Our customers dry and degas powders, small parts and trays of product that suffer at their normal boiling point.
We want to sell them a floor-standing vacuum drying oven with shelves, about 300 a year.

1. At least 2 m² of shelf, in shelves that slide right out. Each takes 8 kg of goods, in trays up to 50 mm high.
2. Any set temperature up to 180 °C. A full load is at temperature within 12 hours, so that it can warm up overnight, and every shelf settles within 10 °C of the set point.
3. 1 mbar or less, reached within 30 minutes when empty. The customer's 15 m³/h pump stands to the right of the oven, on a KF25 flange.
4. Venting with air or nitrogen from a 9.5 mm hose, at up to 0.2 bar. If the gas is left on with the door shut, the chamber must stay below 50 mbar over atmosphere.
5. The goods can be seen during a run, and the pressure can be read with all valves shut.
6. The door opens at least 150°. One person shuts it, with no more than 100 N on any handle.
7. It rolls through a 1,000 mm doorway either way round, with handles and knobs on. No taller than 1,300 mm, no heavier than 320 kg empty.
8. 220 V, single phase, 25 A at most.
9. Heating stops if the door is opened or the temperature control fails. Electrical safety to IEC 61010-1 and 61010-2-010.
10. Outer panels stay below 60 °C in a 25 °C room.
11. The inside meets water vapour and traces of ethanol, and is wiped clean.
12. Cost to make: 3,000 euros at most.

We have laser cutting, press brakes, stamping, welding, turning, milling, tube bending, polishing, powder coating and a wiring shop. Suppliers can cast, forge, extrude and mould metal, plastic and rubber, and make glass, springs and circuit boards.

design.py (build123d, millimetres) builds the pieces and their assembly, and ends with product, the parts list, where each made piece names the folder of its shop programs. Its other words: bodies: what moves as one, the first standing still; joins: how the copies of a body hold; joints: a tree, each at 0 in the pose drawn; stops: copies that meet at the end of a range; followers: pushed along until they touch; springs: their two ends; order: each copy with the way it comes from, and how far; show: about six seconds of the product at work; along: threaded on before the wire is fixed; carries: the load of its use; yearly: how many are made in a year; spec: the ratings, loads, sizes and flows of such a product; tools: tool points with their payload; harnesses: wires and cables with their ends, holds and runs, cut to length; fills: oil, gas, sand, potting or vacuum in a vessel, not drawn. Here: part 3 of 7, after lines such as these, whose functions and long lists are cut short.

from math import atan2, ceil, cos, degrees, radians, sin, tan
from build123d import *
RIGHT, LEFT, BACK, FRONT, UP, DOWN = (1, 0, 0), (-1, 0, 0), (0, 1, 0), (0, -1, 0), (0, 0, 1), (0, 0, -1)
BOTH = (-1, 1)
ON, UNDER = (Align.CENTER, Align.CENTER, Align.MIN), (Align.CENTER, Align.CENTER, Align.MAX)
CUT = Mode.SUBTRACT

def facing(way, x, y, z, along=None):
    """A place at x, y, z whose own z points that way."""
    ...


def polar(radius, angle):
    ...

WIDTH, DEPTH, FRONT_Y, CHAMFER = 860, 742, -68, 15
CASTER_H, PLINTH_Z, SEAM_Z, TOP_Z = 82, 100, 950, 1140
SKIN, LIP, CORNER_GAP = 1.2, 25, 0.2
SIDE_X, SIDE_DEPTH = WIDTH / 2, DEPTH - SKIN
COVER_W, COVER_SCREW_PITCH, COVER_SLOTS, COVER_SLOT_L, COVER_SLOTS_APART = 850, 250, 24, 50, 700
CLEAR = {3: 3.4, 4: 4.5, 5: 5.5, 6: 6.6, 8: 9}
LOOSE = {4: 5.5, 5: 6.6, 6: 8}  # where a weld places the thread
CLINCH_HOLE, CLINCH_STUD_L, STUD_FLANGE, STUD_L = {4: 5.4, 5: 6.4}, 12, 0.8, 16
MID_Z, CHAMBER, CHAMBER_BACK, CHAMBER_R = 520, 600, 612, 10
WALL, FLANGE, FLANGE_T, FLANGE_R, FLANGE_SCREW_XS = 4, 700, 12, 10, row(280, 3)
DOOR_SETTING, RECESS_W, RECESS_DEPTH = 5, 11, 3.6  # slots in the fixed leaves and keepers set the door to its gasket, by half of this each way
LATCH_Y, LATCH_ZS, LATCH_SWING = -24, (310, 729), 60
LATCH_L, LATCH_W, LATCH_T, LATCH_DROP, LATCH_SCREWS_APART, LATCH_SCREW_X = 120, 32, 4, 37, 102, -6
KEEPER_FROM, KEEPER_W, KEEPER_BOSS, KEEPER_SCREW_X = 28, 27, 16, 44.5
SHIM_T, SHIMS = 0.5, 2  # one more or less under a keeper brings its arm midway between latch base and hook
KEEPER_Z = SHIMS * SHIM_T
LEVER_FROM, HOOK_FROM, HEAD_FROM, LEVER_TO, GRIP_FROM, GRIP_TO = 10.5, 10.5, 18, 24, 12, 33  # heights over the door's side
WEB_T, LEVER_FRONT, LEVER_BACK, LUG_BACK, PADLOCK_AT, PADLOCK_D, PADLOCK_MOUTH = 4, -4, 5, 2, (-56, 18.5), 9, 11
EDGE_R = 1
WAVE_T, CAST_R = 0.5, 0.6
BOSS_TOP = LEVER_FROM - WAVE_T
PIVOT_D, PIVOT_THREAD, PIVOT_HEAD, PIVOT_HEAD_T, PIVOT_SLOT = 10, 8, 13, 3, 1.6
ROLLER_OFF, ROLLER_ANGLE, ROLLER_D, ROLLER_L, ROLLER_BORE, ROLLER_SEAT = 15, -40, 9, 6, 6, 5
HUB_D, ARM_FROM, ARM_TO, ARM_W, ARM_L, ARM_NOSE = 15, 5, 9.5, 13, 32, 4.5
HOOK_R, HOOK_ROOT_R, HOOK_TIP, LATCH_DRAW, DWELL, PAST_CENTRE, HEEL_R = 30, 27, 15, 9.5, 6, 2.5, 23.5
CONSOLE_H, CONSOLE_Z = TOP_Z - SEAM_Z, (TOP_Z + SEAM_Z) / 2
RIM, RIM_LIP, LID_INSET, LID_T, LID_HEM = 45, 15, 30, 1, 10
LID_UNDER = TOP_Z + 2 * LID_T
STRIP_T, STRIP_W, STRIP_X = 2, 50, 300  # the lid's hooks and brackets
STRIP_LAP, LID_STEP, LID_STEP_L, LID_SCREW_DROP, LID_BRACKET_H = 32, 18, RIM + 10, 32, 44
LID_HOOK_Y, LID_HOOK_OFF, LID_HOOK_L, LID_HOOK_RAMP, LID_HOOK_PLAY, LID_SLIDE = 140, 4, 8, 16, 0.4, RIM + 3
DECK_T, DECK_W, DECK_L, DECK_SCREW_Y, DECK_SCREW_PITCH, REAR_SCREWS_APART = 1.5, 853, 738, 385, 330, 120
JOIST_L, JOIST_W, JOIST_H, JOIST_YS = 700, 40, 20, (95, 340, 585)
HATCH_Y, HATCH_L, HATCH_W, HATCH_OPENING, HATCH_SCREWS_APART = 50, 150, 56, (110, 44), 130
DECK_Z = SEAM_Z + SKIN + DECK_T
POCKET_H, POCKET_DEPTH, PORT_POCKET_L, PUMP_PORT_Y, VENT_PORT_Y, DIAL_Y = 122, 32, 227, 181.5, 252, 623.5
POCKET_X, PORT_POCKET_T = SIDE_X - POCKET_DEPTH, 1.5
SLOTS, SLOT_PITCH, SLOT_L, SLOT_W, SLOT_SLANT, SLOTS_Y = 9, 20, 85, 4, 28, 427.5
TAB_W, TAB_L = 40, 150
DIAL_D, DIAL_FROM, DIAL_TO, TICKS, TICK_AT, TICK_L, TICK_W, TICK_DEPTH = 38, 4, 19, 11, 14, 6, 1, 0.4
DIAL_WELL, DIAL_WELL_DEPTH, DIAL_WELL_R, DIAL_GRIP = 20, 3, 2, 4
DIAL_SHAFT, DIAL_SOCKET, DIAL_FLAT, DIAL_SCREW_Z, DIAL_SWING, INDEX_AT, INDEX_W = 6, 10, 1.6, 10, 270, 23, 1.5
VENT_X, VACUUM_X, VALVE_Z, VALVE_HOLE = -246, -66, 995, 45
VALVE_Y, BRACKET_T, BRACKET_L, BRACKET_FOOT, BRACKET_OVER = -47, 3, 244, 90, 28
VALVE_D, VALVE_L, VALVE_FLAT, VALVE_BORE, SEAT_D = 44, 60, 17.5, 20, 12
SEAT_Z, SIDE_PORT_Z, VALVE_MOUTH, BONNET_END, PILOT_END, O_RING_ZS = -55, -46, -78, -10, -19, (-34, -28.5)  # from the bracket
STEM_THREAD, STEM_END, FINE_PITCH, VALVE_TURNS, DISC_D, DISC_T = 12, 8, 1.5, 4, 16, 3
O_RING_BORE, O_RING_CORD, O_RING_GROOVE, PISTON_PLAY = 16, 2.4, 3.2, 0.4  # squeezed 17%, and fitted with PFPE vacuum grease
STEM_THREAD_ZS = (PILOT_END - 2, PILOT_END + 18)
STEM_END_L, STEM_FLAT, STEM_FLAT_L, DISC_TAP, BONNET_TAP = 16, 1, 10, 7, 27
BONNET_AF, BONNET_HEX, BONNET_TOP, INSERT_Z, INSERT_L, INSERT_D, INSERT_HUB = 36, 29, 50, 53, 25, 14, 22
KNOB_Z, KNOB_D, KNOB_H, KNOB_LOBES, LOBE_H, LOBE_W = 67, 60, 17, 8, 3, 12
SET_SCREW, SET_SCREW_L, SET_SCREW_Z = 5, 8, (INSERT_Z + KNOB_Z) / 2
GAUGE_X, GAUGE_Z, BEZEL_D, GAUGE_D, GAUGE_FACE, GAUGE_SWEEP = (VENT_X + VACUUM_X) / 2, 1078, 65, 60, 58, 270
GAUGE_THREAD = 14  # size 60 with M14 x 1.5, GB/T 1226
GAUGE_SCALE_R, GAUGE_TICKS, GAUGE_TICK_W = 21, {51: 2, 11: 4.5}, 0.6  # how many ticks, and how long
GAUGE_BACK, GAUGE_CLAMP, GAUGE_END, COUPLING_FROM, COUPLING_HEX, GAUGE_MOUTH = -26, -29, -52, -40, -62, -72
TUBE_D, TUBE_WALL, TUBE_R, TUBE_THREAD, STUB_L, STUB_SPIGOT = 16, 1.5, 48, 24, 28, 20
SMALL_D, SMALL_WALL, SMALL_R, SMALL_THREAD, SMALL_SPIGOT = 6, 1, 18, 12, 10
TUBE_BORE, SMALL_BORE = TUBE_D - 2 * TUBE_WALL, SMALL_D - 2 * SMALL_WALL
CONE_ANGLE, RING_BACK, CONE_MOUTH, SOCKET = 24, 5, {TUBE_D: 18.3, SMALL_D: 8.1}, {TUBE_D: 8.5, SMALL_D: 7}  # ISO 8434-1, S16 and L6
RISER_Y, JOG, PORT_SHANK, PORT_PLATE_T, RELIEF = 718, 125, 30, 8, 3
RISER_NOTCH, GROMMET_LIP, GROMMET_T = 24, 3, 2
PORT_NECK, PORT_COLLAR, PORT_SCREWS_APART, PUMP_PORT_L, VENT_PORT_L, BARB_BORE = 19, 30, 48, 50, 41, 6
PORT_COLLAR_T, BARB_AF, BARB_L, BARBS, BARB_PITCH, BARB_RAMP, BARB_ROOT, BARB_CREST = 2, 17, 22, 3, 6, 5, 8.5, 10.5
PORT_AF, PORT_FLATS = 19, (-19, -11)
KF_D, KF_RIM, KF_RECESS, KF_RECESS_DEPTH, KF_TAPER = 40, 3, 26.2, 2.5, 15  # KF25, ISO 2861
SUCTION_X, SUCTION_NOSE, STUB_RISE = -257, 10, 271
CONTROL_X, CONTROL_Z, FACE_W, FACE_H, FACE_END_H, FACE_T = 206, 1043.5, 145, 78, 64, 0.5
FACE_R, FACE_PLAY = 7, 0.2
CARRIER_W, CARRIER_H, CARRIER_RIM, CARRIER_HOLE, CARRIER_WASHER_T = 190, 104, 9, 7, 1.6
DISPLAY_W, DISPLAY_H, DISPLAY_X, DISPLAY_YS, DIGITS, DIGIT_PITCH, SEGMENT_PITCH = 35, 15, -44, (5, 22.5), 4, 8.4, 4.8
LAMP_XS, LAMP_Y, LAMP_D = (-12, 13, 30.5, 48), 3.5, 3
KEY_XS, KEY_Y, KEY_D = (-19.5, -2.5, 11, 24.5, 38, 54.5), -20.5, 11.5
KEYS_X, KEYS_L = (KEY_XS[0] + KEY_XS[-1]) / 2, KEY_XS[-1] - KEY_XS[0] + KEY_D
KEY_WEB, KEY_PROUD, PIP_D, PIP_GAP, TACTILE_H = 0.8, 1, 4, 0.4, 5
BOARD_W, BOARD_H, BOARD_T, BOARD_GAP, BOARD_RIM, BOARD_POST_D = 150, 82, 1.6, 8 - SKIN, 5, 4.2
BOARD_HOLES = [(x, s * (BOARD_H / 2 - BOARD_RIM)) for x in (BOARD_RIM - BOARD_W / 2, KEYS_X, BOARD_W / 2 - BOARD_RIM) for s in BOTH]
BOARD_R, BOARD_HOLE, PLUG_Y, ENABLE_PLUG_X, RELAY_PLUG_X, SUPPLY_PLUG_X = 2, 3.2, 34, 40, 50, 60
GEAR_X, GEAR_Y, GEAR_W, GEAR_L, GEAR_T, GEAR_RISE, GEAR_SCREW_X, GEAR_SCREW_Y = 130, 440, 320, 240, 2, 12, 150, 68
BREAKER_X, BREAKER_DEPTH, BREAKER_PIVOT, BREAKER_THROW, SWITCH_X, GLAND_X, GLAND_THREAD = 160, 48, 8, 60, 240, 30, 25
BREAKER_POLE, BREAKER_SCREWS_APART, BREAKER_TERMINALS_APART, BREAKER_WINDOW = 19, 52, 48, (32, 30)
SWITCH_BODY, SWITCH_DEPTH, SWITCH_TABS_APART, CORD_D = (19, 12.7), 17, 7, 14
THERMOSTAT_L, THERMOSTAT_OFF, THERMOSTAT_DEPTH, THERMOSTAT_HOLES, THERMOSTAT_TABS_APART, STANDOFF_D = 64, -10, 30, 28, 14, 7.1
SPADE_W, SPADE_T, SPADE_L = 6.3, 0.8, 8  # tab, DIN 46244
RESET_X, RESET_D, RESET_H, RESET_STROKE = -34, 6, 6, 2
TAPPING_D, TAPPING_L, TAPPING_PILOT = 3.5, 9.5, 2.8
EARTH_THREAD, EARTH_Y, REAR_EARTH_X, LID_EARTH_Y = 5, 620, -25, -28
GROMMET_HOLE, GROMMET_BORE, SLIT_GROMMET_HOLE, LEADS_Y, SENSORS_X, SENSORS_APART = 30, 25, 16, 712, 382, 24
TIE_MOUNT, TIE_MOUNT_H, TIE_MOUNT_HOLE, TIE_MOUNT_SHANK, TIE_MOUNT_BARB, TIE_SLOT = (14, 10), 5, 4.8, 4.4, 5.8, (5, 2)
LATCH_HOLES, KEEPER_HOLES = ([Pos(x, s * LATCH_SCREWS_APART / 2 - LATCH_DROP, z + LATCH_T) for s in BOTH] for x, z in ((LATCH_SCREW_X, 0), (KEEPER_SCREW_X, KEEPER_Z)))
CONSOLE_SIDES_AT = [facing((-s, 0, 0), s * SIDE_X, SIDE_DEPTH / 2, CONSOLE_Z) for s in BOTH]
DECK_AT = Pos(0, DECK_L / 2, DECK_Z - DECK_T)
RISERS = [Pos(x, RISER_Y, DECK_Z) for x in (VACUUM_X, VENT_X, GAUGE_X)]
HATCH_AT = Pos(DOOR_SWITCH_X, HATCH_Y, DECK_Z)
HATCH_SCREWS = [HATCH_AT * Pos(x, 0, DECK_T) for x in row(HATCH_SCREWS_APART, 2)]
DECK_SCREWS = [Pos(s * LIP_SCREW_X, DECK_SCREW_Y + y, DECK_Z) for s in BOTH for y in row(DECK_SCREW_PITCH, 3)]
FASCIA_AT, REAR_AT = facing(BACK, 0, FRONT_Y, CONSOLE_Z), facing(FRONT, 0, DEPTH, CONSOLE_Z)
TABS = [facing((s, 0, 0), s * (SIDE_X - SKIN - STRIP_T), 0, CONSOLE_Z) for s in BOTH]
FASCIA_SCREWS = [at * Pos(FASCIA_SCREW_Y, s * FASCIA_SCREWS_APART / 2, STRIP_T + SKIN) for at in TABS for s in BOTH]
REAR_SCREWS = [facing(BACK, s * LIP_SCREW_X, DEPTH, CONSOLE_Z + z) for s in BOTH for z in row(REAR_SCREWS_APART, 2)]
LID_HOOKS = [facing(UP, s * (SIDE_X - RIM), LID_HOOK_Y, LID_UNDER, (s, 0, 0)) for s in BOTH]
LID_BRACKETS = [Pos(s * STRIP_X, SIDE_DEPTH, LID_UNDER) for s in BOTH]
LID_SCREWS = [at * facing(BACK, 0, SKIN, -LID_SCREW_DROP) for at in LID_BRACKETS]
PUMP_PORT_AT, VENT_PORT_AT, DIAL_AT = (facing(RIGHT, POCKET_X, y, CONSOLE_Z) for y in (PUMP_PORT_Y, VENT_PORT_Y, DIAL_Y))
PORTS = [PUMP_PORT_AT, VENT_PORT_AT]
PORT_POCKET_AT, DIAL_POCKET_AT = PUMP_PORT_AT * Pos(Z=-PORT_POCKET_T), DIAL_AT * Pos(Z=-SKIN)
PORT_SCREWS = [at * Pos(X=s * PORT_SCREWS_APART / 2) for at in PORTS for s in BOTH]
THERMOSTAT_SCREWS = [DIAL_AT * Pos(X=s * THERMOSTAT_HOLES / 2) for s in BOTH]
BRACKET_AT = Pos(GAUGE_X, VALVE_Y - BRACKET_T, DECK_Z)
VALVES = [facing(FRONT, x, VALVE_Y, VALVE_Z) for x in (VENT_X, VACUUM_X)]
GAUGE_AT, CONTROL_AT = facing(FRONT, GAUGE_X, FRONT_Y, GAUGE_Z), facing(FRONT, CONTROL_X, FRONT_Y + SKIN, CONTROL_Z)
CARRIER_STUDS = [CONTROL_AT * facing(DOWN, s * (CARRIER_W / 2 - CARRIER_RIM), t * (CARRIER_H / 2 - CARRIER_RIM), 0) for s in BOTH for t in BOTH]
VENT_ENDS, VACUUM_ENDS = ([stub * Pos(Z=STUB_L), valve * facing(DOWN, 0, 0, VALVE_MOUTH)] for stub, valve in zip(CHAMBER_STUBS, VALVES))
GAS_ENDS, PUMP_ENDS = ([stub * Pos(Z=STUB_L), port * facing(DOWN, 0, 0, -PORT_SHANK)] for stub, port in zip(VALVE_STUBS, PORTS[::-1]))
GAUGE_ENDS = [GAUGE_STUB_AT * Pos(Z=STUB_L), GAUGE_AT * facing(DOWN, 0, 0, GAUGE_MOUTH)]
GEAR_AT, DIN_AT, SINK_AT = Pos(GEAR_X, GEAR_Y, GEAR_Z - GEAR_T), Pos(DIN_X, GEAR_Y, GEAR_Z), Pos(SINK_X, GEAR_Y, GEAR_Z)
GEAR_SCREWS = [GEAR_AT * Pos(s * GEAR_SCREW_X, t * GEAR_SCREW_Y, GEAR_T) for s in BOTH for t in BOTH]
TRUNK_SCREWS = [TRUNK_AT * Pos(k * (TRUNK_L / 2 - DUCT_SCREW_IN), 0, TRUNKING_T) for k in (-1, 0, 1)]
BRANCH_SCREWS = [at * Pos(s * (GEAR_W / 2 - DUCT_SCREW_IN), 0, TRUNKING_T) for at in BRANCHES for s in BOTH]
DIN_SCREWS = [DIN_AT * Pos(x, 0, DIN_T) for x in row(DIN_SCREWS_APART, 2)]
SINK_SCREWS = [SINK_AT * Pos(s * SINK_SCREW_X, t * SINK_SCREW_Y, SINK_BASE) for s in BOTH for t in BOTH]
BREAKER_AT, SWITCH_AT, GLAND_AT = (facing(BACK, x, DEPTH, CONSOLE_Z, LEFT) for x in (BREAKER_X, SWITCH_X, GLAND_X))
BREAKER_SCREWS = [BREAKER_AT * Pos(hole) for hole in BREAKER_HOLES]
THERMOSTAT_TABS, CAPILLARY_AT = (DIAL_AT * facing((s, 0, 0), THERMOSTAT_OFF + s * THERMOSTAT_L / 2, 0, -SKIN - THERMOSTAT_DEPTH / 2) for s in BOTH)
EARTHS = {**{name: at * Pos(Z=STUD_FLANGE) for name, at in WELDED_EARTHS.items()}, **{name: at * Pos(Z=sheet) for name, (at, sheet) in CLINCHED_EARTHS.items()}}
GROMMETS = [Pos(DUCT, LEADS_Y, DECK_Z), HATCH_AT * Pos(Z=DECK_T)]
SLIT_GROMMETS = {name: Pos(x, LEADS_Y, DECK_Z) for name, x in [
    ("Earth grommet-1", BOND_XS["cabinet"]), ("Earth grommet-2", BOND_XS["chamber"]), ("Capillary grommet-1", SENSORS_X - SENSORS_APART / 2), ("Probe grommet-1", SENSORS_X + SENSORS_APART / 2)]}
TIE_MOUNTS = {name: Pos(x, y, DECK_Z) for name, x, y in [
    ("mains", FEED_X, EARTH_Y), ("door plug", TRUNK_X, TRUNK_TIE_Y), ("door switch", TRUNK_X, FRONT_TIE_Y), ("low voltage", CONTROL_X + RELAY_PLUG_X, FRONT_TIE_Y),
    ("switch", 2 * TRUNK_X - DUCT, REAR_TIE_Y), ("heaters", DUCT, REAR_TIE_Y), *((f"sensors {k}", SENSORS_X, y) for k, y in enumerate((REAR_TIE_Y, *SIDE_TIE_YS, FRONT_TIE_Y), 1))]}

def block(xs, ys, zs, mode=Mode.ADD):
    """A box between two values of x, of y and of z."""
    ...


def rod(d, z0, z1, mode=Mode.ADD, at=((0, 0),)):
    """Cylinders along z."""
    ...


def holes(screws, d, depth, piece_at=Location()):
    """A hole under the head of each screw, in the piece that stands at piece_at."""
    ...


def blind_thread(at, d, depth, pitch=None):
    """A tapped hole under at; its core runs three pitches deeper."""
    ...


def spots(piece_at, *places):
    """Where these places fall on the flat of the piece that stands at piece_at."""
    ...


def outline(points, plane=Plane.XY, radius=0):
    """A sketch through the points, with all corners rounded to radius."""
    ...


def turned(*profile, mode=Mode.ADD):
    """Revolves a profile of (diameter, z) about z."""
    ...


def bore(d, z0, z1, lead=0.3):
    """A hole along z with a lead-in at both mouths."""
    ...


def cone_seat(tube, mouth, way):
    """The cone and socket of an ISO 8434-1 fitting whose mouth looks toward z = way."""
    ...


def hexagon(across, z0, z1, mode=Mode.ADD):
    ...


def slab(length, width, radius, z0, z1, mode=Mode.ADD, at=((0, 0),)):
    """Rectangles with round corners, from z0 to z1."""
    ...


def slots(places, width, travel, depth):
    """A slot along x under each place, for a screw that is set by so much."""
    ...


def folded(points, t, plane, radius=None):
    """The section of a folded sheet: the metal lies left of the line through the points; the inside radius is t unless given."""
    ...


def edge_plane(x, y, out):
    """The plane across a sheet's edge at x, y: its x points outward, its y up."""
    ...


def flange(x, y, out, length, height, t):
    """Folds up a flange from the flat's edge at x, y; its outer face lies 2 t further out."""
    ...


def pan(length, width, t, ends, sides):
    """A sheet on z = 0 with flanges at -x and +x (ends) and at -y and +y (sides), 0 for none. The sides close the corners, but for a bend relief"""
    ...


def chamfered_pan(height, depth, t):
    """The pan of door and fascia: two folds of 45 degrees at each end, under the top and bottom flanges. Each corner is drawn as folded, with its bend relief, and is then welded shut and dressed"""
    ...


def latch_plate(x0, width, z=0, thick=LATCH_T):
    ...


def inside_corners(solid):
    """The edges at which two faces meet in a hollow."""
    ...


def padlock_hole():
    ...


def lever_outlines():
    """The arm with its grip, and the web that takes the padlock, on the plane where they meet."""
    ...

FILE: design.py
def root_blend(standing, ground, way, radius):
    """The fillet round the foot of an outline that stands out that way from another, as far as the other reaches."""
    with BuildPart() as part:
        extrude(Face(standing.wire().offset_2d(radius + 0.2)), -EDGE_R, dir=way)
        extrude(standing, radius + EDGE_R, dir=way)
        fillet(inside_corners(part.solid()), radius)
        extrude(ground, radius + EDGE_R, both=True, mode=Mode.INTERSECT)
    return part.part


def rounded_plate(sketch, thick, way, radius, sides):
    """A plate whose edges are rounded on its near side (0), its far side (-1) or both."""
    with BuildPart() as part:
        extrude(sketch, thick, dir=way)
        if radius:
            fillet([edge for side in sides for edge in part.faces().sort_by(Axis((0, 0, 0), way))[side].edges()], radius)
    return part.part

def latch_lever_body(stock, edge_radius):
    """The hook under the head rises behind the keeper's roller, draws the door in from 12 ajar on its ramp and passes a crest: in the dwell the door comes back by 0.3, and the gasket's push holds the lever shut."""
    dwell, head_top, centre = ROLLER_OFF + ROLLER_D / 2, 9, Vector(polar(PAST_CENTRE, ROLLER_ANGLE - 90))
    to_roller = Vector(polar(ROLLER_OFF, ROLLER_ANGLE)) - centre
    head = [(LEVER_FRONT, 0), (LEVER_FRONT, -37), (LEVER_BACK - EDGE_R, -37), (HOOK_R + 1, -13), (HOOK_R + 1, head_top), (0, head_top)]
    arm, web = lever_outlines()
    with BuildPart() as part:
        with BuildSketch(Plane.XY.offset(HEAD_FROM), mode=Mode.PRIVATE) as plan:
            add(outline(head))
            Circle(head_top)
            fillet(plan.vertices().filter_by(lambda corner: abs(corner.X) > 1 and corner.X > 1 - head_top), 2)
        add(rounded_plate(plan.sketch, LEVER_TO - HEAD_FROM, UP, edge_radius, [-1]))
        add(rounded_plate(arm, LEVER_BACK - LEVER_FRONT, RIGHT, edge_radius, [0, -1]))
        add(rounded_plate(web, WEB_T, LEFT, edge_radius, [-1]))
        rod(HUB_D, LEVER_FROM - stock, HEAD_FROM)
        with BuildSketch(mode=Mode.PRIVATE) as stop:  # where the lug stands when the lever is open
            with Locations(Rot(Z=LATCH_SWING) * Pos(LUG_BACK, 0)):
                Rectangle(HOOK_R, 2 * HOOK_R, align=Align.MAX)
            Circle(HEEL_R, mode=CUT)
        with BuildSketch(Plane.XY.offset(HOOK_FROM)):
            with BuildLine():
                seat = CenterArc(centre, to_roller.length + ROLLER_D / 2 + PAST_CENTRE * sin(radians(DWELL)), -to_roller.get_angle(Vector(RIGHT)) - 2 * DWELL, 3 * DWELL)
                root, crest = (-(seat @ end).get_angle(Vector(RIGHT)) for end in (0, 1))
                ramp = ThreePointArc(seat @ 1, polar(dwell + 0.35 * LATCH_DRAW, (crest + HOOK_TIP) / 2), polar(dwell + LATCH_DRAW, HOOK_TIP))
                Line(ramp @ 1, polar(HOOK_R, HOOK_TIP))
                TangentArc(polar(HOOK_R, HOOK_TIP), polar(HOOK_ROOT_R, root), tangent=polar(1, HOOK_TIP - 90))
                Line(polar(HOOK_ROOT_R, root), seat @ 0)
            make_face()
            add(stop.sketch, mode=CUT)
        extrude(amount=HEAD_FROM - HOOK_FROM, dir=UP)
    return part.part


def latch_lever_casting(stock=0):
    """The lever with its inside corners rounded: at hub and hook, and between web and arm."""
    arm, web = lever_outlines()
    with BuildPart() as part:
        add(latch_lever_body(stock, EDGE_R))
        fillet(part.faces().filter_by(Plane.XY).sort_by_distance((0, -HUB_D, HEAD_FROM))[0].inner_wires().edges(), CAST_R)
        add(root_blend(arm, web, RIGHT, CAST_R))
        add(root_blend(web, arm, LEFT, CAST_R))
    return part.part


def make_latch_lever():
    with BuildPart() as part:
        add(latch_lever_casting())
        padlock_hole()
        with Locations(facing(LEFT, LEVER_FRONT - WEB_T, *PADLOCK_AT)):
            Cone(0, PADLOCK_MOUTH / 2, PADLOCK_MOUTH / 2, align=UNDER, mode=CUT)
        bore(PIVOT_D, LEVER_FROM, LEVER_TO - PIVOT_HEAD_T)
        rod(PIVOT_HEAD + 0.5, LEVER_TO - PIVOT_HEAD_T, LEVER_TO, CUT)
    return part.part


def make_latch_pivot():
    """Seated on its shoulder, it holds the lever on the wave washer, whose friction keeps the lever where it is put."""
    shank, relief, under_head = PIVOT_D - 0.05, PIVOT_THREAD - 1.5, LEVER_TO - PIVOT_HEAD_T
    with BuildPart() as part:
        turned((0, 0.2), (relief, 0.2), (PIVOT_THREAD, 0.7), (PIVOT_THREAD, BOSS_TOP - 1.5), (relief, BOSS_TOP - 1.5), (relief, BOSS_TOP), (shank - 0.4, BOSS_TOP), (shank, BOSS_TOP + 0.2),
               (shank, under_head), (PIVOT_HEAD, under_head), (PIVOT_HEAD, LEVER_TO - 0.5), (PIVOT_HEAD - 1, LEVER_TO), (0, LEVER_TO))
        block((-PIVOT_SLOT / 2, PIVOT_SLOT / 2), (-PIVOT_HEAD, PIVOT_HEAD), (LEVER_TO - PIVOT_SLOT, LEVER_TO), CUT)
    return part.part


def keeper_casting():
    """Its arm reaches over the latch base and carries the roller; its screws lie in countersunk slots."""
    x, y = polar(ROLLER_OFF, ROLLER_ANGLE)
    with BuildPart() as part:
        latch_plate(KEEPER_FROM, KEEPER_W, KEEPER_Z)
        slab(6, LATCH_L - 3, 2, KEEPER_Z, KEEPER_Z + LATCH_T + 1.5, at=[(KEEPER_FROM + 4.5, -LATCH_DROP)])
        fillet(part.edges().filter_by(Plane.XY).filter_by_position(Axis.Z, KEEPER_Z + 1, ARM_TO), 0.7)
        slab(KEEPER_BOSS, 22, 3, KEEPER_Z, ARM_TO, at=[(KEEPER_FROM + KEEPER_BOSS / 2, y)])
        slab(ARM_L, ARM_W, 6, ARM_FROM, ARM_TO, at=[(x - ARM_NOSE + ARM_L / 2, y)])
        fillet(inside_corners(part.solid()), CAST_R)
        slots(KEEPER_HOLES, CLEAR[5], DOOR_SETTING, LATCH_T)
        with BuildSketch(*KEEPER_HOLES):
            SlotCenterToCenter(DOOR_SETTING, 2.24 * 5)
        extrude(amount=-0.62 * 5, taper=45, mode=CUT)
    return part.part


def make_keeper():
    with BuildPart() as part:
        add(keeper_casting())
        with Locations(Pos(*polar(ROLLER_OFF, ROLLER_ANGLE), ARM_TO)):
            CounterSinkHole(ROLLER_SEAT / 2, ROLLER_SEAT / 2 + 0.2, counter_sink_angle=90)
    return part.part


def make_keeper_shim():
    with BuildPart() as part:
        latch_plate(KEEPER_FROM, KEEPER_W, thick=SHIM_T)
        slots(KEEPER_HOLES, CLEAR[5], DOOR_SETTING, KEEPER_Z + LATCH_T)
    return part.part


def make_latch_roller():
    with BuildPart() as part:
        rod(ROLLER_D, 0, ROLLER_L)
        chamfer(part.edges().filter_by(GeomType.CIRCLE), 0.3)
        bore(ROLLER_BORE, 0, ROLLER_L, 0.2)
    return part.part


def make_roller_pin():
    """Seated on its shoulder; its end is fused flush into the keeper's arm"""
    spigot, journal, head, end = ROLLER_SEAT - 0.05, ROLLER_BORE - 0.05, ROLLER_L + 0.2, ARM_FROM - ARM_TO
    with BuildPart() as part:
        turned((0, end), (spigot - 0.5, end), (spigot, end + 0.5), (spigot, 0), (journal, 0), (journal, head), (ROLLER_D - 1.5, head), (ROLLER_D - 1.5, head + 1), (0, head + 1))
    return part.part


# ---- Console

def console_side(at, pockets):
    top = round((at.inverse() * Pos(Z=1) * at).position.Y)  # the edge of the flat that lies uppermost
    with BuildPart() as part:
        pan(SIDE_DEPTH, CONSOLE_H, SKIN, (0, LIP), (LIP, RIM)[::top])
        with BuildSketch():
            with Locations((SLOTS_Y - SIDE_DEPTH / 2, 0)), GridLocations(SLOT_PITCH, 0, SLOTS, 1):
                SlotOverall(SLOT_L, SLOT_W, rotation=top * (90 - SLOT_SLANT))
        extrude(amount=SKIN, mode=CUT)
        for pocket_at, length in pockets:
            slab(length, POCKET_H, 3, 0, SKIN, CUT, spots(at, pocket_at))
        with Locations(*(at.inverse() * Pos(Y=-LID_SLIDE) * hook for hook in LID_HOOKS)):  # lets the lid's hook out
            Box(2 * (LID_HOOK_L + 2), STRIP_W + 6, RIM_LIP, mode=CUT)
        holes(DECK_SCREWS, LOOSE[5], DECK_T + SKIN, at)
        holes(REAR_SCREWS, CLINCH_HOLE[4], 2 * SKIN, at)
    return part.part


def make_console_left():
    """Its slots let the cooling air across"""
    return console_side(CONSOLE_SIDES_AT[0], [])


def make_console_right():
    return console_side(CONSOLE_SIDES_AT[1], [(PORT_POCKET_AT, PORT_POCKET_L), (DIAL_POCKET_AT, POCKET_H)])


def pocket(length, t, at, openings, d, screws):
    with BuildPart() as part:
        pan(length + 2 * t, POCKET_H + 2 * t, t, *[(POCKET_DEPTH - SKIN + t,) * 2] * 2)
        holes(openings, d, t, at)
        holes(screws, CLEAR[4], t, at)
    return part.part


def make_port_pocket():
    return pocket(PORT_POCKET_L, PORT_POCKET_T, PORT_POCKET_AT, PORTS, TUBE_THREAD + 1, PORT_SCREWS)


def make_dial_pocket():
    with BuildPart() as part:
        add(pocket(POCKET_H, SKIN, DIAL_POCKET_AT, [DIAL_AT], DIAL_SHAFT + 4, THERMOSTAT_SCREWS))
        rod(RESET_D + 1, 0, SKIN, CUT, [(RESET_X, 0)])
        with BuildSketch(), Locations((0, INDEX_AT)):  # the index that the dial is read against
            SlotOverall(TICK_L, INDEX_W, rotation=90)
        extrude(amount=SKIN, mode=CUT)
    return part.part


def make_deck():
    """The console's floor; the three lines come up through its notches, the wires through its grommets"""
    with BuildPart() as part:
        slab(DECK_W, DECK_L, 3, 0, DECK_T)
        with BuildSketch():
            with Locations(*((at.position.X, DECK_L / 2) for at in RISERS)):
                SlotCenterToCenter(2 * (DECK_L - RISER_Y), RISER_NOTCH, rotation=90)
        extrude(amount=DECK_T, mode=CUT)
        slab(*HATCH_OPENING, 5, 0, DECK_T, CUT, spots(DECK_AT, HATCH_AT))
        holes(HATCH_SCREWS, CLINCH_HOLE[4], 2 * DECK_T, DECK_AT)
        holes([EARTHS[f"to {name}"] for name in ("fascia", "gear plate", "cabinet", "chamber", "lid")], EARTH_THREAD, DECK_T, DECK_AT)
        holes(DECK_SCREWS, LOOSE[5], DECK_T, DECK_AT)
        holes(GROMMETS[:1], GROMMET_HOLE, DECK_T, DECK_AT)
        holes(SLIT_GROMMETS.values(), SLIT_GROMMET_HOLE, DECK_T, DECK_AT)
        holes(TIE_MOUNTS.values(), TIE_MOUNT_HOLE, DECK_T, DECK_AT)
        rod(STANDOFF_D, 0, DECK_T, CUT, spots(DECK_AT, *GEAR_SCREWS))
        rod(TAPPING_PILOT, 0, DECK_T, CUT, spots(DECK_AT, *TRUNK_SCREWS))
    return part.part


def make_hatch():
    """Comes off the deck for the door switch, whose leads pass it"""
    with BuildPart() as part:
        slab(HATCH_L, HATCH_W, 3, 0, DECK_T)
        Hole(GROMMET_HOLE / 2)
        holes(HATCH_SCREWS, CLEAR[4], DECK_T, HATCH_AT)
    return part.part


def make_deck_joist():
    """Spot welded under the deck, to bear the switchgear and the valves"""
    with BuildPart() as part:
        pan(JOIST_L, JOIST_W, DECK_T, (0, 0), (JOIST_H, JOIST_H))
    return part.part


def make_front_rail():
    with BuildPart() as part:
        pan(WIDTH - 2 * RIM, RIM, SKIN, (0, 0), (RIM_LIP, RIM_LIP))
    return part.part


def make_fascia_tab():
    with BuildPart() as part:
        slab(TAB_W, TAB_L, 3, 0, STRIP_T)
        holes(FASCIA_SCREWS, CLINCH_HOLE[4], SKIN + STRIP_T, TABS[1])
    return part.part


def make_fascia():
    with BuildPart() as part:
        chamfered_pan(CONSOLE_H, -FRONT_Y, SKIN)
        rod(VALVE_HOLE, 0, SKIN, CUT, spots(FASCIA_AT, *VALVES))
        holes([GAUGE_AT], GAUGE_D + 1, SKIN, FASCIA_AT)
        extrude(FASCIA_AT.inverse() * CONTROL_AT * controller_window(), SKIN, dir=DOWN, mode=CUT)
        holes(FASCIA_SCREWS, LOOSE[4], SKIN, FASCIA_AT)
        holes([EARTHS["fascia"]], EARTH_THREAD, SKIN, FASCIA_AT)
    return part.part


def make_rear_panel():
    """Carries breaker, switch and cord gland; its top flange is the rim behind the lid"""
    top = CONSOLE_H / 2 - 2 * SKIN
    with BuildPart() as part:
        block((-COVER_W / 2, COVER_W / 2), (-CONSOLE_H / 2, top), (0, SKIN))
        flange(0, top, BACK, WIDTH - 2 * (RIM + CORNER_GAP), RIM, SKIN)
        holes(REAR_SCREWS + LID_SCREWS, LOOSE[4], SKIN, REAR_AT)
        holes(BREAKER_SCREWS, CLEAR[3], SKIN, REAR_AT)
        holes([GLAND_AT], GLAND_THREAD + 0.5, SKIN, REAR_AT)
        slab(*BREAKER_WINDOW, 1, 0, SKIN, CUT, spots(REAR_AT, BREAKER_AT))
        with Locations(*spots(REAR_AT, SWITCH_AT)):
            Box(*(size + 0.3 for size in SWITCH_BODY), SKIN, align=ON, mode=CUT)
    return part.part


def make_lid():
    """Hemmed all round; built upside down. With its two screws out it slides forward and lifts off."""
    half_x, half_y, bend = SIDE_X - LID_INSET, DEPTH / 2 - LID_INSET, 1.5 * LID_T
    with BuildPart() as part:
        Box(2 * (half_x - bend), 2 * (half_y - bend), LID_T, align=ON)
        for out in (RIGHT, LEFT, BACK, FRONT):
            with BuildSketch(edge_plane((half_x - bend) * out[0], (half_y - bend) * out[1], out)):
                with Locations((0, bend)):
                    Circle(bend)
                    Circle(bend - LID_T, mode=CUT)
                    Rectangle(bend, 2 * bend, align=(Align.MIN, Align.CENTER), mode=Mode.INTERSECT)
                with Locations((0, 2 * bend)):
                    Rectangle(LID_HEM - bend, LID_T, align=Align.MAX)
            extrude(amount=half_y - bend if out[0] else half_x - LID_HEM - LID_T, both=True)
    return part.part


def make_lid_hook():
    """Reaches under a side's rim"""
    under, lap = TOP_Z - SKIN - LID_HOOK_PLAY - LID_UNDER, -LID_HOOK_OFF - LID_HOOK_RAMP
    section = [(LID_HOOK_L, under), (-LID_HOOK_OFF, under), (lap, 0), (lap - STRIP_LAP, 0)]
    with BuildPart() as part:
        extrude(folded(section, STRIP_T, Plane.XZ), STRIP_W / 2, both=True)
    return part.part


def make_lid_bracket():
    """Takes a screw through the rear panel, and the lid's earth stud"""
    section = [(0, -LID_BRACKET_H), (0, -LID_STEP), (-LID_STEP_L, -LID_STEP), (-LID_STEP_L, 0), (-LID_STEP_L - STRIP_LAP, 0)]
    with BuildPart() as part:
        extrude(folded(section, STRIP_T, Plane.YZ), STRIP_W / 2, both=True)
        holes(LID_SCREWS, CLINCH_HOLE[4], SKIN + STRIP_T, LID_BRACKETS[0])
        holes([Pos(0, LID_EARTH_Y, -LID_STEP)], EARTH_THREAD, STRIP_T)
    return part.part


# ---- Valve, about its stem from the back of the bracket; z runs toward the knob

def make_valve_bracket():
    """Holds both valves, so that the fascia comes off without them"""
    with BuildPart() as part:
        section = folded([(0, VALVE_Z - DECK_Z + BRACKET_OVER), (0, 0), (BRACKET_FOOT, 0)], BRACKET_T, Plane.YZ)
        extrude(section, BRACKET_L / 2, both=True)
        holes([at * Pos(Z=BRACKET_T) for at in VALVES], TUBE_THREAD + 0.5, BRACKET_T, BRACKET_AT)
    return part.part


def make_valve_body(stock=0):
    """An angle valve: the chamber's line comes in under the seat, the side stub leads to the port. Bore and seat keep stock until that stub is welded in"""
    barrel, seat = VALVE_BORE - 2 * stock, SEAT_Z + stock
    with BuildPart() as part:
        turned((0, 0), (VALVE_D, 0), (VALVE_D, -VALVE_L), (TUBE_THREAD - 3, -VALVE_L), (TUBE_THREAD - 3, -VALVE_L - 4.5), (TUBE_THREAD, -VALVE_L - 6),
               (TUBE_THREAD, VALVE_MOUTH + 1), (TUBE_THREAD - 2, VALVE_MOUTH), (0, VALVE_MOUTH))
        turned((0, 0), (TUBE_THREAD, 0), (TUBE_THREAD, BONNET_END), (TUBE_THREAD + 0.5, BONNET_END), (TUBE_THREAD + 0.5, BONNET_END - 3), (VALVE_BORE + 1.5, BONNET_END - 3),
               (barrel, BONNET_END - 5), (barrel, seat), (SEAT_D, seat), (SEAT_D, VALVE_MOUTH), (0, VALVE_MOUTH), mode=CUT)
        cone_seat(TUBE_D, VALVE_MOUTH, -1)
        block((VALVE_FLAT, VALVE_D), (-VALVE_D, VALVE_D), (-VALVE_L, 0), CUT)
        side_port = [facing(RIGHT, VALVE_FLAT, 0, SIDE_PORT_Z)]
        holes(side_port, TUBE_BORE, VALVE_FLAT)
        holes(side_port, STUB_SPIGOT + 0.1, WALL)
    return part.part


def make_valve_stem():
    """Disc holder, neck, sealing piston, thread, shaft and knob end; only the brass bonnet guides it, and the piston, clear of the bore, meets the bonnet when fully open"""
    tip, neck, shoulder, top = SEAT_Z + DISC_T, O_RING_ZS[0] - 5, PILOT_END - VALVE_TURNS * FINE_PITCH, INSERT_Z + STEM_END_L
    piston, shaft, end, (low, high) = VALVE_BORE - PISTON_PLAY, STEM_THREAD - 2.05, STEM_END - 0.05, STEM_THREAD_ZS
    with BuildPart() as part:
        turned((0, tip), (DISC_D, tip), (DISC_D, tip + 3), (10, tip + 3), (10, neck), (piston - 1, neck), (piston, neck + 1.5), (piston, shoulder), (shaft, shoulder), (shaft, low - 1),
               (STEM_THREAD, low), (STEM_THREAD, high), (shaft, high + 1), (shaft, INSERT_Z), (end, INSERT_Z), (end, top - 0.5), (end - 1, top), (0, top))
        for z in O_RING_ZS:
            near, far = z - O_RING_GROOVE / 2, z + O_RING_GROOVE / 2
            turned((O_RING_BORE, near), (VALVE_BORE, near), (VALVE_BORE, far), (O_RING_BORE, far), mode=CUT)
        block((-STEM_END, STEM_END), (-STEM_END, STEM_FLAT - STEM_END / 2), (SET_SCREW_Z - STEM_FLAT_L / 2, SET_SCREW_Z + STEM_FLAT_L / 2), CUT)  # flat for the set screw
        blind_thread(facing(DOWN, 0, 0, tip), 3, DISC_TAP)
    return part.part


def make_valve_disc():
    """The stem presses it on the seat"""
    return make_washer(CLEAR[3], DISC_D, DISC_T)


def make_valve_bonnet():
    """Clamps the body to the bracket and is the stem's nut; its pilot centres it in the body's bore, outside the seals."""
    ring_top, pilot = 41, VALVE_BORE - 0.05
    with BuildPart() as part:
        hexagon(BONNET_AF, BRACKET_T, BONNET_HEX)
        turned((0, 0), (BONNET_AF + 8, 0), (BONNET_AF + 8, BONNET_HEX - 2.5), (BONNET_AF - 1, BONNET_HEX), (0, BONNET_HEX), mode=Mode.INTERSECT)
        turned((0, PILOT_END), (pilot - 1, PILOT_END), (pilot, PILOT_END + 0.5), (pilot, BONNET_END),
               (TUBE_THREAD - 2, BONNET_END), (TUBE_THREAD, BONNET_END + 1), (TUBE_THREAD, 0), (TUBE_THREAD - 2.5, 0), (TUBE_THREAD - 2.5, BONNET_HEX), (BONNET_AF - 4, BONNET_HEX),
               (BONNET_AF - 4, BONNET_HEX + 2), (BONNET_AF - 1, BONNET_HEX + 2), (BONNET_AF - 1, ring_top - 1.5), (BONNET_AF - 4, ring_top), (26, ring_top), (26, BONNET_TOP - 1), (24, BONNET_TOP), (0, BONNET_TOP))
        rod(STEM_THREAD - 2, PILOT_END, BONNET_TOP, CUT)
        blind_thread(facing(DOWN, 0, 0, PILOT_END), STEM_THREAD, BONNET_TAP, FINE_PITCH)
    return part.part


def make_knob_insert():
    """Knurled where the knob is moulded over it, and drawn plain"""
    with BuildPart() as part:
        rod(INSERT_HUB, 0, KNOB_Z - INSERT_Z)
        rod(INSERT_D, 0, INSERT_L)
        rod(STEM_END, 0, STEM_END_L + 1, CUT)
        chamfer(part.edges().group_by(Axis.Z)[0], 0.3)
        holes([facing(FRONT, 0, -INSERT_HUB / 2, SET_SCREW_Z - INSERT_Z)], SET_SCREW, INSERT_HUB / 2)
    return part.part


def make_valve_knob():
    """A domed wheel with eight lobes, cored out from behind."""
    rim = KNOB_H - 4
    with BuildPart() as part:
        with BuildSketch(Plane.XZ):
            with BuildLine():
                Polyline((0, KNOB_H), (0, 0), (KNOB_D / 2, 0), (KNOB_D / 2 - 0.5, rim))
                TangentArc((0, KNOB_H), (KNOB_D / 2 - 0.5, rim), tangent=(1, 0))
            make_face()
            fillet(vertices().sort_by_distance((KNOB_D / 2, rim))[0], 1.5)
        revolve(axis=Axis.Z)
        with BuildSketch():
            with PolarLocations(KNOB_D / 2 - 1, KNOB_LOBES):
                RectangleRounded(2 * (LOBE_H + 1), LOBE_W, 2)
        extrude(amount=rim - 2.5, taper=1.5)
        turned((INSERT_D + 12, 0), (KNOB_D - 9, 0), (KNOB_D - 10.5, rim - 4), (INSERT_D + 13.5, rim - 2), mode=CUT)
        rod(INSERT_D, 0, INSERT_Z + INSERT_L - KNOB_Z, CUT)
    return part.part


# ---- Ports, from the pocket's floor outward, and lines

def port(*outer_end):
    """A bulkhead fitting: compression end, threaded shank, collar, neck and the given end."""
    turned((outer_end[-1][0], -PORT_SHANK), (TUBE_THREAD - 2, -PORT_SHANK), (TUBE_THREAD, 1 - PORT_SHANK), (TUBE_THREAD, -RELIEF), (TUBE_THREAD - 2.5, -RELIEF), (TUBE_THREAD - 2.5, 0),
           (PORT_COLLAR, 0), (PORT_COLLAR, PORT_COLLAR_T), (PORT_NECK, PORT_COLLAR_T), *outer_end)
    cone_seat(TUBE_D, -PORT_SHANK, -1)

def make_pump_port():
    rim, recess = PUMP_PORT_L - KF_RIM, PUMP_PORT_L - KF_RECESS_DEPTH
    with BuildPart() as part:
        port((PORT_NECK, rim - (KF_D - PORT_NECK) / 2 * tan(radians(KF_TAPER))), (KF_D, rim), (KF_D, PUMP_PORT_L), (KF_RECESS, PUMP_PORT_L), (KF_RECESS, recess), (TUBE_BORE, recess))
        for s in BOTH:  # a spanner holds it by these flats while its tube's nut is tightened
            block((-TUBE_THREAD, TUBE_THREAD), (s * PORT_AF / 2, s * TUBE_THREAD), PORT_FLATS, CUT)
    return part.part


def make_vent_port():
    """A hexagon for the spanner, and three barbs for a hose of 9.5 (3/8 inch)."""
    shoulder, tooth = VENT_PORT_L - BARB_L, [(BARB_ROOT, -BARB_RAMP), (BARB_CREST, -BARB_RAMP), (BARB_CREST, 0.3 - BARB_RAMP), (BARB_ROOT, 0)]
    with BuildPart() as part:
        barbs = [(d, VENT_PORT_L - k * BARB_PITCH + z) for k in reversed(range(BARBS)) for d, z in tooth]
        port((PORT_NECK, shoulder - 1), (PORT_NECK - 2, shoulder), (BARB_ROOT, shoulder), *barbs, (BARB_BORE, VENT_PORT_L))
        turned((0, -PORT_SHANK), (TUBE_BORE, -PORT_SHANK), (TUBE_BORE, 0), (0, TUBE_BORE / 2 * tan(radians(20))), mode=CUT)
        with BuildSketch(Plane.XY.offset(PORT_COLLAR_T)):
            Circle(PORT_COLLAR / 2)
            RegularPolygon(BARB_AF / 2, 6, major_radius=False, mode=CUT)
        extrude(amount=shoulder - PORT_COLLAR_T, mode=CUT)
    return part.part


def make_port_plate():
    with BuildPart() as part:
        slab(PORT_SCREWS_APART + 14, TUBE_THREAD + 14, 6, 0, PORT_PLATE_T)
        Hole(TUBE_THREAD / 2)
        with GridLocations(PORT_SCREWS_APART, 0, 2, 1):
            Hole(2)
    return part.part


def make_dust_cap():
    with BuildPart() as part:
        turned((0, 0), (KF_D, 0), (KF_D, -KF_RIM - 0.1), (KF_D - 1, -KF_RIM - 0.4), (KF_D, -6), (KF_D + 2, -6), (KF_D + 2, 0.5), (KF_D + 1, 1), (0, 1))
    return part.part


def course(ends, corners, d=TUBE_D):
    """From the floor of one fitting's socket round the corners to the other's; its origin is the first fitting's mouth."""
    first, last = ((at * Pos(Z=-SOCKET[d])).position for at in ends)
    return [Vector(p) - ends[0].position for p in (first, *corners, last)]


def risers(ends):
    return [(at.position.X, RISER_Y, at.position.Z) for at in ends]


def jog(ends, x):
    return [(x, at.position.Y, at.position.Z) for at in ends]


VACUUM_COURSE = course(VACUUM_ENDS, risers([VACUUM_ENDS[0], Pos(VACUUM_X, 0, MID_Z - STUB_RISE), VACUUM_ENDS[1]]))
VENT_COURSE, GAUGE_COURSE = course(VENT_ENDS, risers(VENT_ENDS)), course(GAUGE_ENDS, risers(GAUGE_ENDS), SMALL_D)
PUMP_COURSE, GAS_COURSE = course(PUMP_ENDS, jog(PUMP_ENDS, VACUUM_X + JOG)), course(GAS_ENDS, jog(GAS_ENDS, VENT_X + JOG))


def line(points, d=TUBE_D, wall=TUBE_WALL, radius=TUBE_R):
    """A bent tube"""
    with BuildPart() as part:
        with BuildLine():
            path = FilletPolyline(*points, radius=radius)
        with BuildSketch(Plane(path @ 0, z_dir=path % 0)):
            Circle(d / 2)
            Circle(d / 2 - wall, mode=CUT)
        sweep()
    return part.part


def make_vacuum_line():
    return line(VACUUM_COURSE)


def make_vent_line():
    return line(VENT_COURSE)


def make_gauge_line():
    return line(GAUGE_COURSE, SMALL_D, SMALL_WALL, SMALL_R)


def make_pump_line():
    return line(PUMP_COURSE)


def make_gas_line():
    return line(GAS_COURSE)


def make_line_grommet(tube):
    """Steadies a line in its notch of the deck"""
    with BuildPart() as part:
        rod(RISER_NOTCH + 2 * GROMMET_LIP, -DECK_T - GROMMET_T, GROMMET_T)
        fillet(part.edges().filter_by(GeomType.CIRCLE), GROMMET_T / 2)
        turned((RISER_NOTCH, 0), (2 * RISER_NOTCH, 0), (2 * RISER_NOTCH, -DECK_T), (RISER_NOTCH, -DECK_T), mode=CUT)
        Hole(tube / 2)
    return part.part


def make_cutting_ring(tube):
    """About the fitting's mouth: the nut drives it into the cone, where it bites into the tube"""
    mouth, nose = CONE_MOUTH[tube], 3.5
    with BuildPart() as part:
        turned((tube, -nose), (mouth - 2 * nose * tan(radians(CONE_ANGLE / 2)), -nose), (mouth, 0), (mouth, 1.5), (tube + 4, 1.5), (tube + 4, RING_BACK - 2), (tube + 1, RING_BACK - 0.5), (tube, RING_BACK - 0.5))
    return part.part


def make_tube_nut(tube, thread, across, grip):
    """A compression nut, about the fitting's mouth"""
    with BuildPart() as part:
        hexagon(across, -grip, grip - 2)
        rod(across - 3, 0, grip)
        turned((0, -grip), (thread, -grip), (thread, 1.5), (tube + 4.4, 1.5), (tube + 4.4, RING_BACK - 2.2), (tube, RING_BACK), (0, RING_BACK), mode=CUT)
        Hole(tube / 2 + 0.05)
    return part.part


# ---- Vacuum gauge, about its axis at the fascia's face

def make_gauge_case():
    with BuildPart() as part:
        turned((0, -4), (GAUGE_FACE, -4), (GAUGE_FACE, 4), (BEZEL_D - 3, 4), (BEZEL_D, 2), (BEZEL_D, 0), (GAUGE_D, 0), (GAUGE_D, GAUGE_BACK),
               (GAUGE_THREAD, GAUGE_BACK), (GAUGE_THREAD, GAUGE_END), (0, GAUGE_END))
        rod(SMALL_BORE, GAUGE_END, GAUGE_BACK, CUT)
    return part.part


def make_gauge_coupling():
    """Seals on the end of the gauge's spigot, and takes the line"""
    with BuildPart() as part:
        hexagon(19, COUPLING_HEX, COUPLING_FROM)
        rod(SMALL_THREAD, GAUGE_MOUTH, COUPLING_HEX)
        rod(GAUGE_THREAD, GAUGE_END, COUPLING_FROM, CUT)
        rod(SMALL_BORE, GAUGE_MOUTH, GAUGE_END, CUT)
        cone_seat(SMALL_D, GAUGE_MOUTH, -1)
    return part.part


def make_gauge_dial():
    with BuildPart() as part:
        turned((2.1, -4), (GAUGE_FACE, -4), (GAUGE_FACE, 1.5), (GAUGE_FACE - 3, 1.5), (GAUGE_FACE - 8, -2), (2.1, -2))
        rod(3, -2, -1.4, at=[(s * 4, -15) for s in BOTH])
        with BuildSketch(Plane.XY.offset(-2)):
            for count, length in GAUGE_TICKS.items():
                with PolarLocations(GAUGE_SCALE_R, count, 90 - GAUGE_SWEEP / 2, GAUGE_SWEEP, endpoint=True):
                    Rectangle(length, GAUGE_TICK_W, align=(Align.MAX, Align.CENTER))
        extrude(amount=-0.3, mode=CUT)
    return part.part


def make_gauge_needle():
    with BuildPart() as part:
        extrude(outline([(22, -0.2), (22, 0.2), (-4, 1), (-13, 2.2), (-13, -2.2), (-4, -1)], Plane.XY.offset(-1)), 0.5, dir=UP)
        rod(5, -2, 0)
        rod(2, -4, 0)
    return part.part


def make_gauge_lens():
    with BuildPart() as part:
        rod(GAUGE_FACE, 1.5, 3.5)
    return part.part


def make_gauge_clamp():
    half = GAUGE_D / 2 + 6
    with BuildPart() as part:
        extrude(folded([(-half, -SKIN), (-half, GAUGE_CLAMP), (half, GAUGE_CLAMP), (half, -SKIN)], 2, Plane.XZ), 12, both=True)
        rod(GAUGE_THREAD + 0.5, GAUGE_CLAMP, GAUGE_BACK, CUT)
    return part.part


# ---- Controller

def keys(size):
    """The square power key and five round ones."""
    with BuildSketch() as sketch:
        with Locations((KEY_XS[0], KEY_Y)):
            RectangleRounded(size, size, 2)
        with Locations(*((x, KEY_Y) for x in KEY_XS[1:])):
            Circle(size / 2)
    return sketch.sketch


def controller_window(less=0):
    """Crowned above and below, with round corners."""
    x, y = FACE_W / 2 - less, FACE_END_H / 2 - less
    with BuildSketch() as sketch:
        with BuildLine():
            for s in BOTH:
                ThreePointArc((-x, s * y), (0, s * (FACE_H / 2 - less)), (x, s * y))
                Line((s * x, -y), (s * x, y))
        make_face()
        fillet(sketch.vertices(), FACE_R - less)
    return sketch.sketch


def make_controller_carrier():
    """Takes the face in front and the board behind, and is bolted behind the fascia's window"""
    with BuildPart() as part:
        slab(CARRIER_W, CARRIER_H, 4, 0, SKIN)
        slab(DISPLAY_W + 2, DISPLAY_YS[1] - DISPLAY_YS[0] + DISPLAY_H + 2, 1, 0, SKIN, CUT, [(DISPLAY_X, sum(DISPLAY_YS) / 2)])
        slab(KEYS_L + 2, KEY_D + 2, 1, 0, SKIN, CUT, [(KEYS_X, KEY_Y)])
        rod(LAMP_D + 2, 0, SKIN, CUT, [(x, LAMP_Y) for x in LAMP_XS])
        rod(CARRIER_HOLE, 0, SKIN, CUT, spots(CONTROL_AT, *CARRIER_STUDS))  # clear of the studs' flanges
        rod(BOARD_POST_D, 0, SKIN, CUT, BOARD_HOLES)
    return part.part


def make_controller_face():
    with BuildPart() as part:
        with BuildSketch():
            add(controller_window(FACE_PLAY))
            with Locations(*((DISPLAY_X, y) for y in DISPLAY_YS)):
                Rectangle(DISPLAY_W + 0.5, DISPLAY_H + 0.5, mode=CUT)
            with Locations(*((x, LAMP_Y) for x in LAMP_XS)):
                Circle(LAMP_D / 2 + 0.3, mode=CUT)
        extrude(amount=FACE_T, dir=UP)
        extrude(keys(KEY_D + 0.5), FACE_T, mode=CUT)
    return part.part


def make_keypad():
    """A frame between board and carrier; the keys stand on its thin web, each with a pip just clear of its tactile switch."""
    with BuildPart() as part:
        slab(KEYS_L + 8, KEY_D + 8, 3, 0, BOARD_GAP, at=[(KEYS_X, KEY_Y)])
        extrude(keys(KEY_D), BOARD_GAP + SKIN + FACE_T + KEY_PROUD)
        slab(KEYS_L + 3, KEY_D + 3, 1, 0, BOARD_GAP - KEY_WEB, CUT, [(KEYS_X, KEY_Y)])
        rod(PIP_D, TACTILE_H + PIP_GAP, BOARD_GAP, at=[(x, KEY_Y) for x in KEY_XS])
    return part.part


def make_controller_board():
    with BuildPart() as part:
        slab(BOARD_W, BOARD_H, BOARD_R, 0, BOARD_T)
        rod(BOARD_HOLE, 0, BOARD_T, CUT, BOARD_HOLES)
    return part.part


def make_display():
    """Four digits of seven segments."""
    top = BOARD_GAP + SKIN + FACE_T
    with BuildPart() as part:
        Box(DISPLAY_W, DISPLAY_H, top, align=ON)
        with BuildSketch(Plane.XY.offset(top)):
            with GridLocations(DIGIT_PITCH, 0, DIGITS, 1):
                with GridLocations(0, SEGMENT_PITCH, 1, 3):
                    Rectangle(3.4, 0.9)
                with GridLocations(SEGMENT_PITCH, SEGMENT_PITCH, 2, 2):
                    Rectangle(0.9, 3.8)
        extrude(amount=-0.2, mode=CUT)
    return part.part


def make_lamp():
    with BuildPart() as part:
        rod(LAMP_D, 0, BOARD_GAP + SKIN + FACE_T + 0.3)
        fillet(part.edges().sort_by(Axis.Z)[-1], 1)
        rod(LAMP_D + 1.5, 0, 5)
    return part.part


# ---- Over-temperature cut-out, about its shaft at the pocket's floor

def make_thermostat():
    with BuildPart() as part:
        slab(THERMOSTAT_L, 36, 3, -SKIN - THERMOSTAT_DEPTH, -SKIN, at=[(THERMOSTAT_OFF, 0)])
        with Locations(DIAL_AT.inverse() * THERMOSTAT_TABS), GridLocations(THERMOSTAT_TABS_APART, 0, 2, 1):
            Box(SPADE_W, SPADE_T, SPADE_L, align=ON)
        rod(RESET_D + 0.1, -SKIN - 12 - RESET_STROKE, -SKIN, CUT, [(RESET_X, 0)])
        rod(4, -SKIN - 8, -SKIN, CUT, spots(DIAL_AT, *THERMOSTAT_SCREWS))
        rod(DIAL_SHAFT + 0.1, -SKIN - 12, -SKIN, CUT)
    return part.part


def make_thermostat_shaft():
    with BuildPart() as part:
        rod(DIAL_SHAFT - 0.05, -SKIN - 12, DIAL_FROM + DIAL_SOCKET)
        block((-DIAL_SHAFT, DIAL_SHAFT), (-DIAL_SHAFT, -DIAL_FLAT), (DIAL_FROM, DIAL_TO), CUT)
    return part.part


def make_reset_button():
    """Once tripped, the cut-out stays open until this is pressed"""
    with BuildPart() as part:
        rod(RESET_D, -SKIN - 12, RESET_H)
        fillet(part.edges().sort_by(Axis.Z)[-1], 1)
    return part.part


def make_dial():
    with BuildPart() as part:
        rod(DIAL_D, DIAL_FROM, DIAL_TO)
        chamfer(part.edges().sort_by(Axis.Z)[-1], 1)
        rod(DIAL_SHAFT, DIAL_FROM, DIAL_FROM + DIAL_SOCKET, CUT)
        holes([facing(FRONT, 0, -DIAL_D / 2, DIAL_SCREW_Z)], 4, DIAL_D / 2)
        with BuildSketch(Plane.XY.offset(DIAL_TO)):
            with PolarLocations(TICK_AT, TICKS, 90, DIAL_SWING, endpoint=True):
                SlotOverall(TICK_L, TICK_W)
        extrude(amount=-TICK_DEPTH, mode=CUT)
        with BuildSketch(Plane.XY.offset(DIAL_TO)) as wells:  # either side of the grip
            Circle(DIAL_WELL / 2)
            Rectangle(DIAL_GRIP, DIAL_D, mode=CUT)
            fillet(wells.vertices().filter_by_position(Axis.X, -DIAL_GRIP, DIAL_GRIP), DIAL_WELL_R)
        extrude(amount=-DIAL_WELL_DEPTH, mode=CUT)
    return part.part


# ---- Switchgear

def make_gear_plate():
    with BuildPart() as part:
        slab(GEAR_W, GEAR_L, 4, 0, GEAR_T)
        holes(GEAR_SCREWS, CLEAR[4], GEAR_T, GEAR_AT)
        rod(CLINCH_HOLE[4], 0, GEAR_T, CUT, spots(GEAR_AT, *DIN_SCREWS, *SINK_SCREWS))
        rod(TAPPING_PILOT, 0, GEAR_T, CUT, spots(GEAR_AT, *BRANCH_SCREWS))
    return part.part
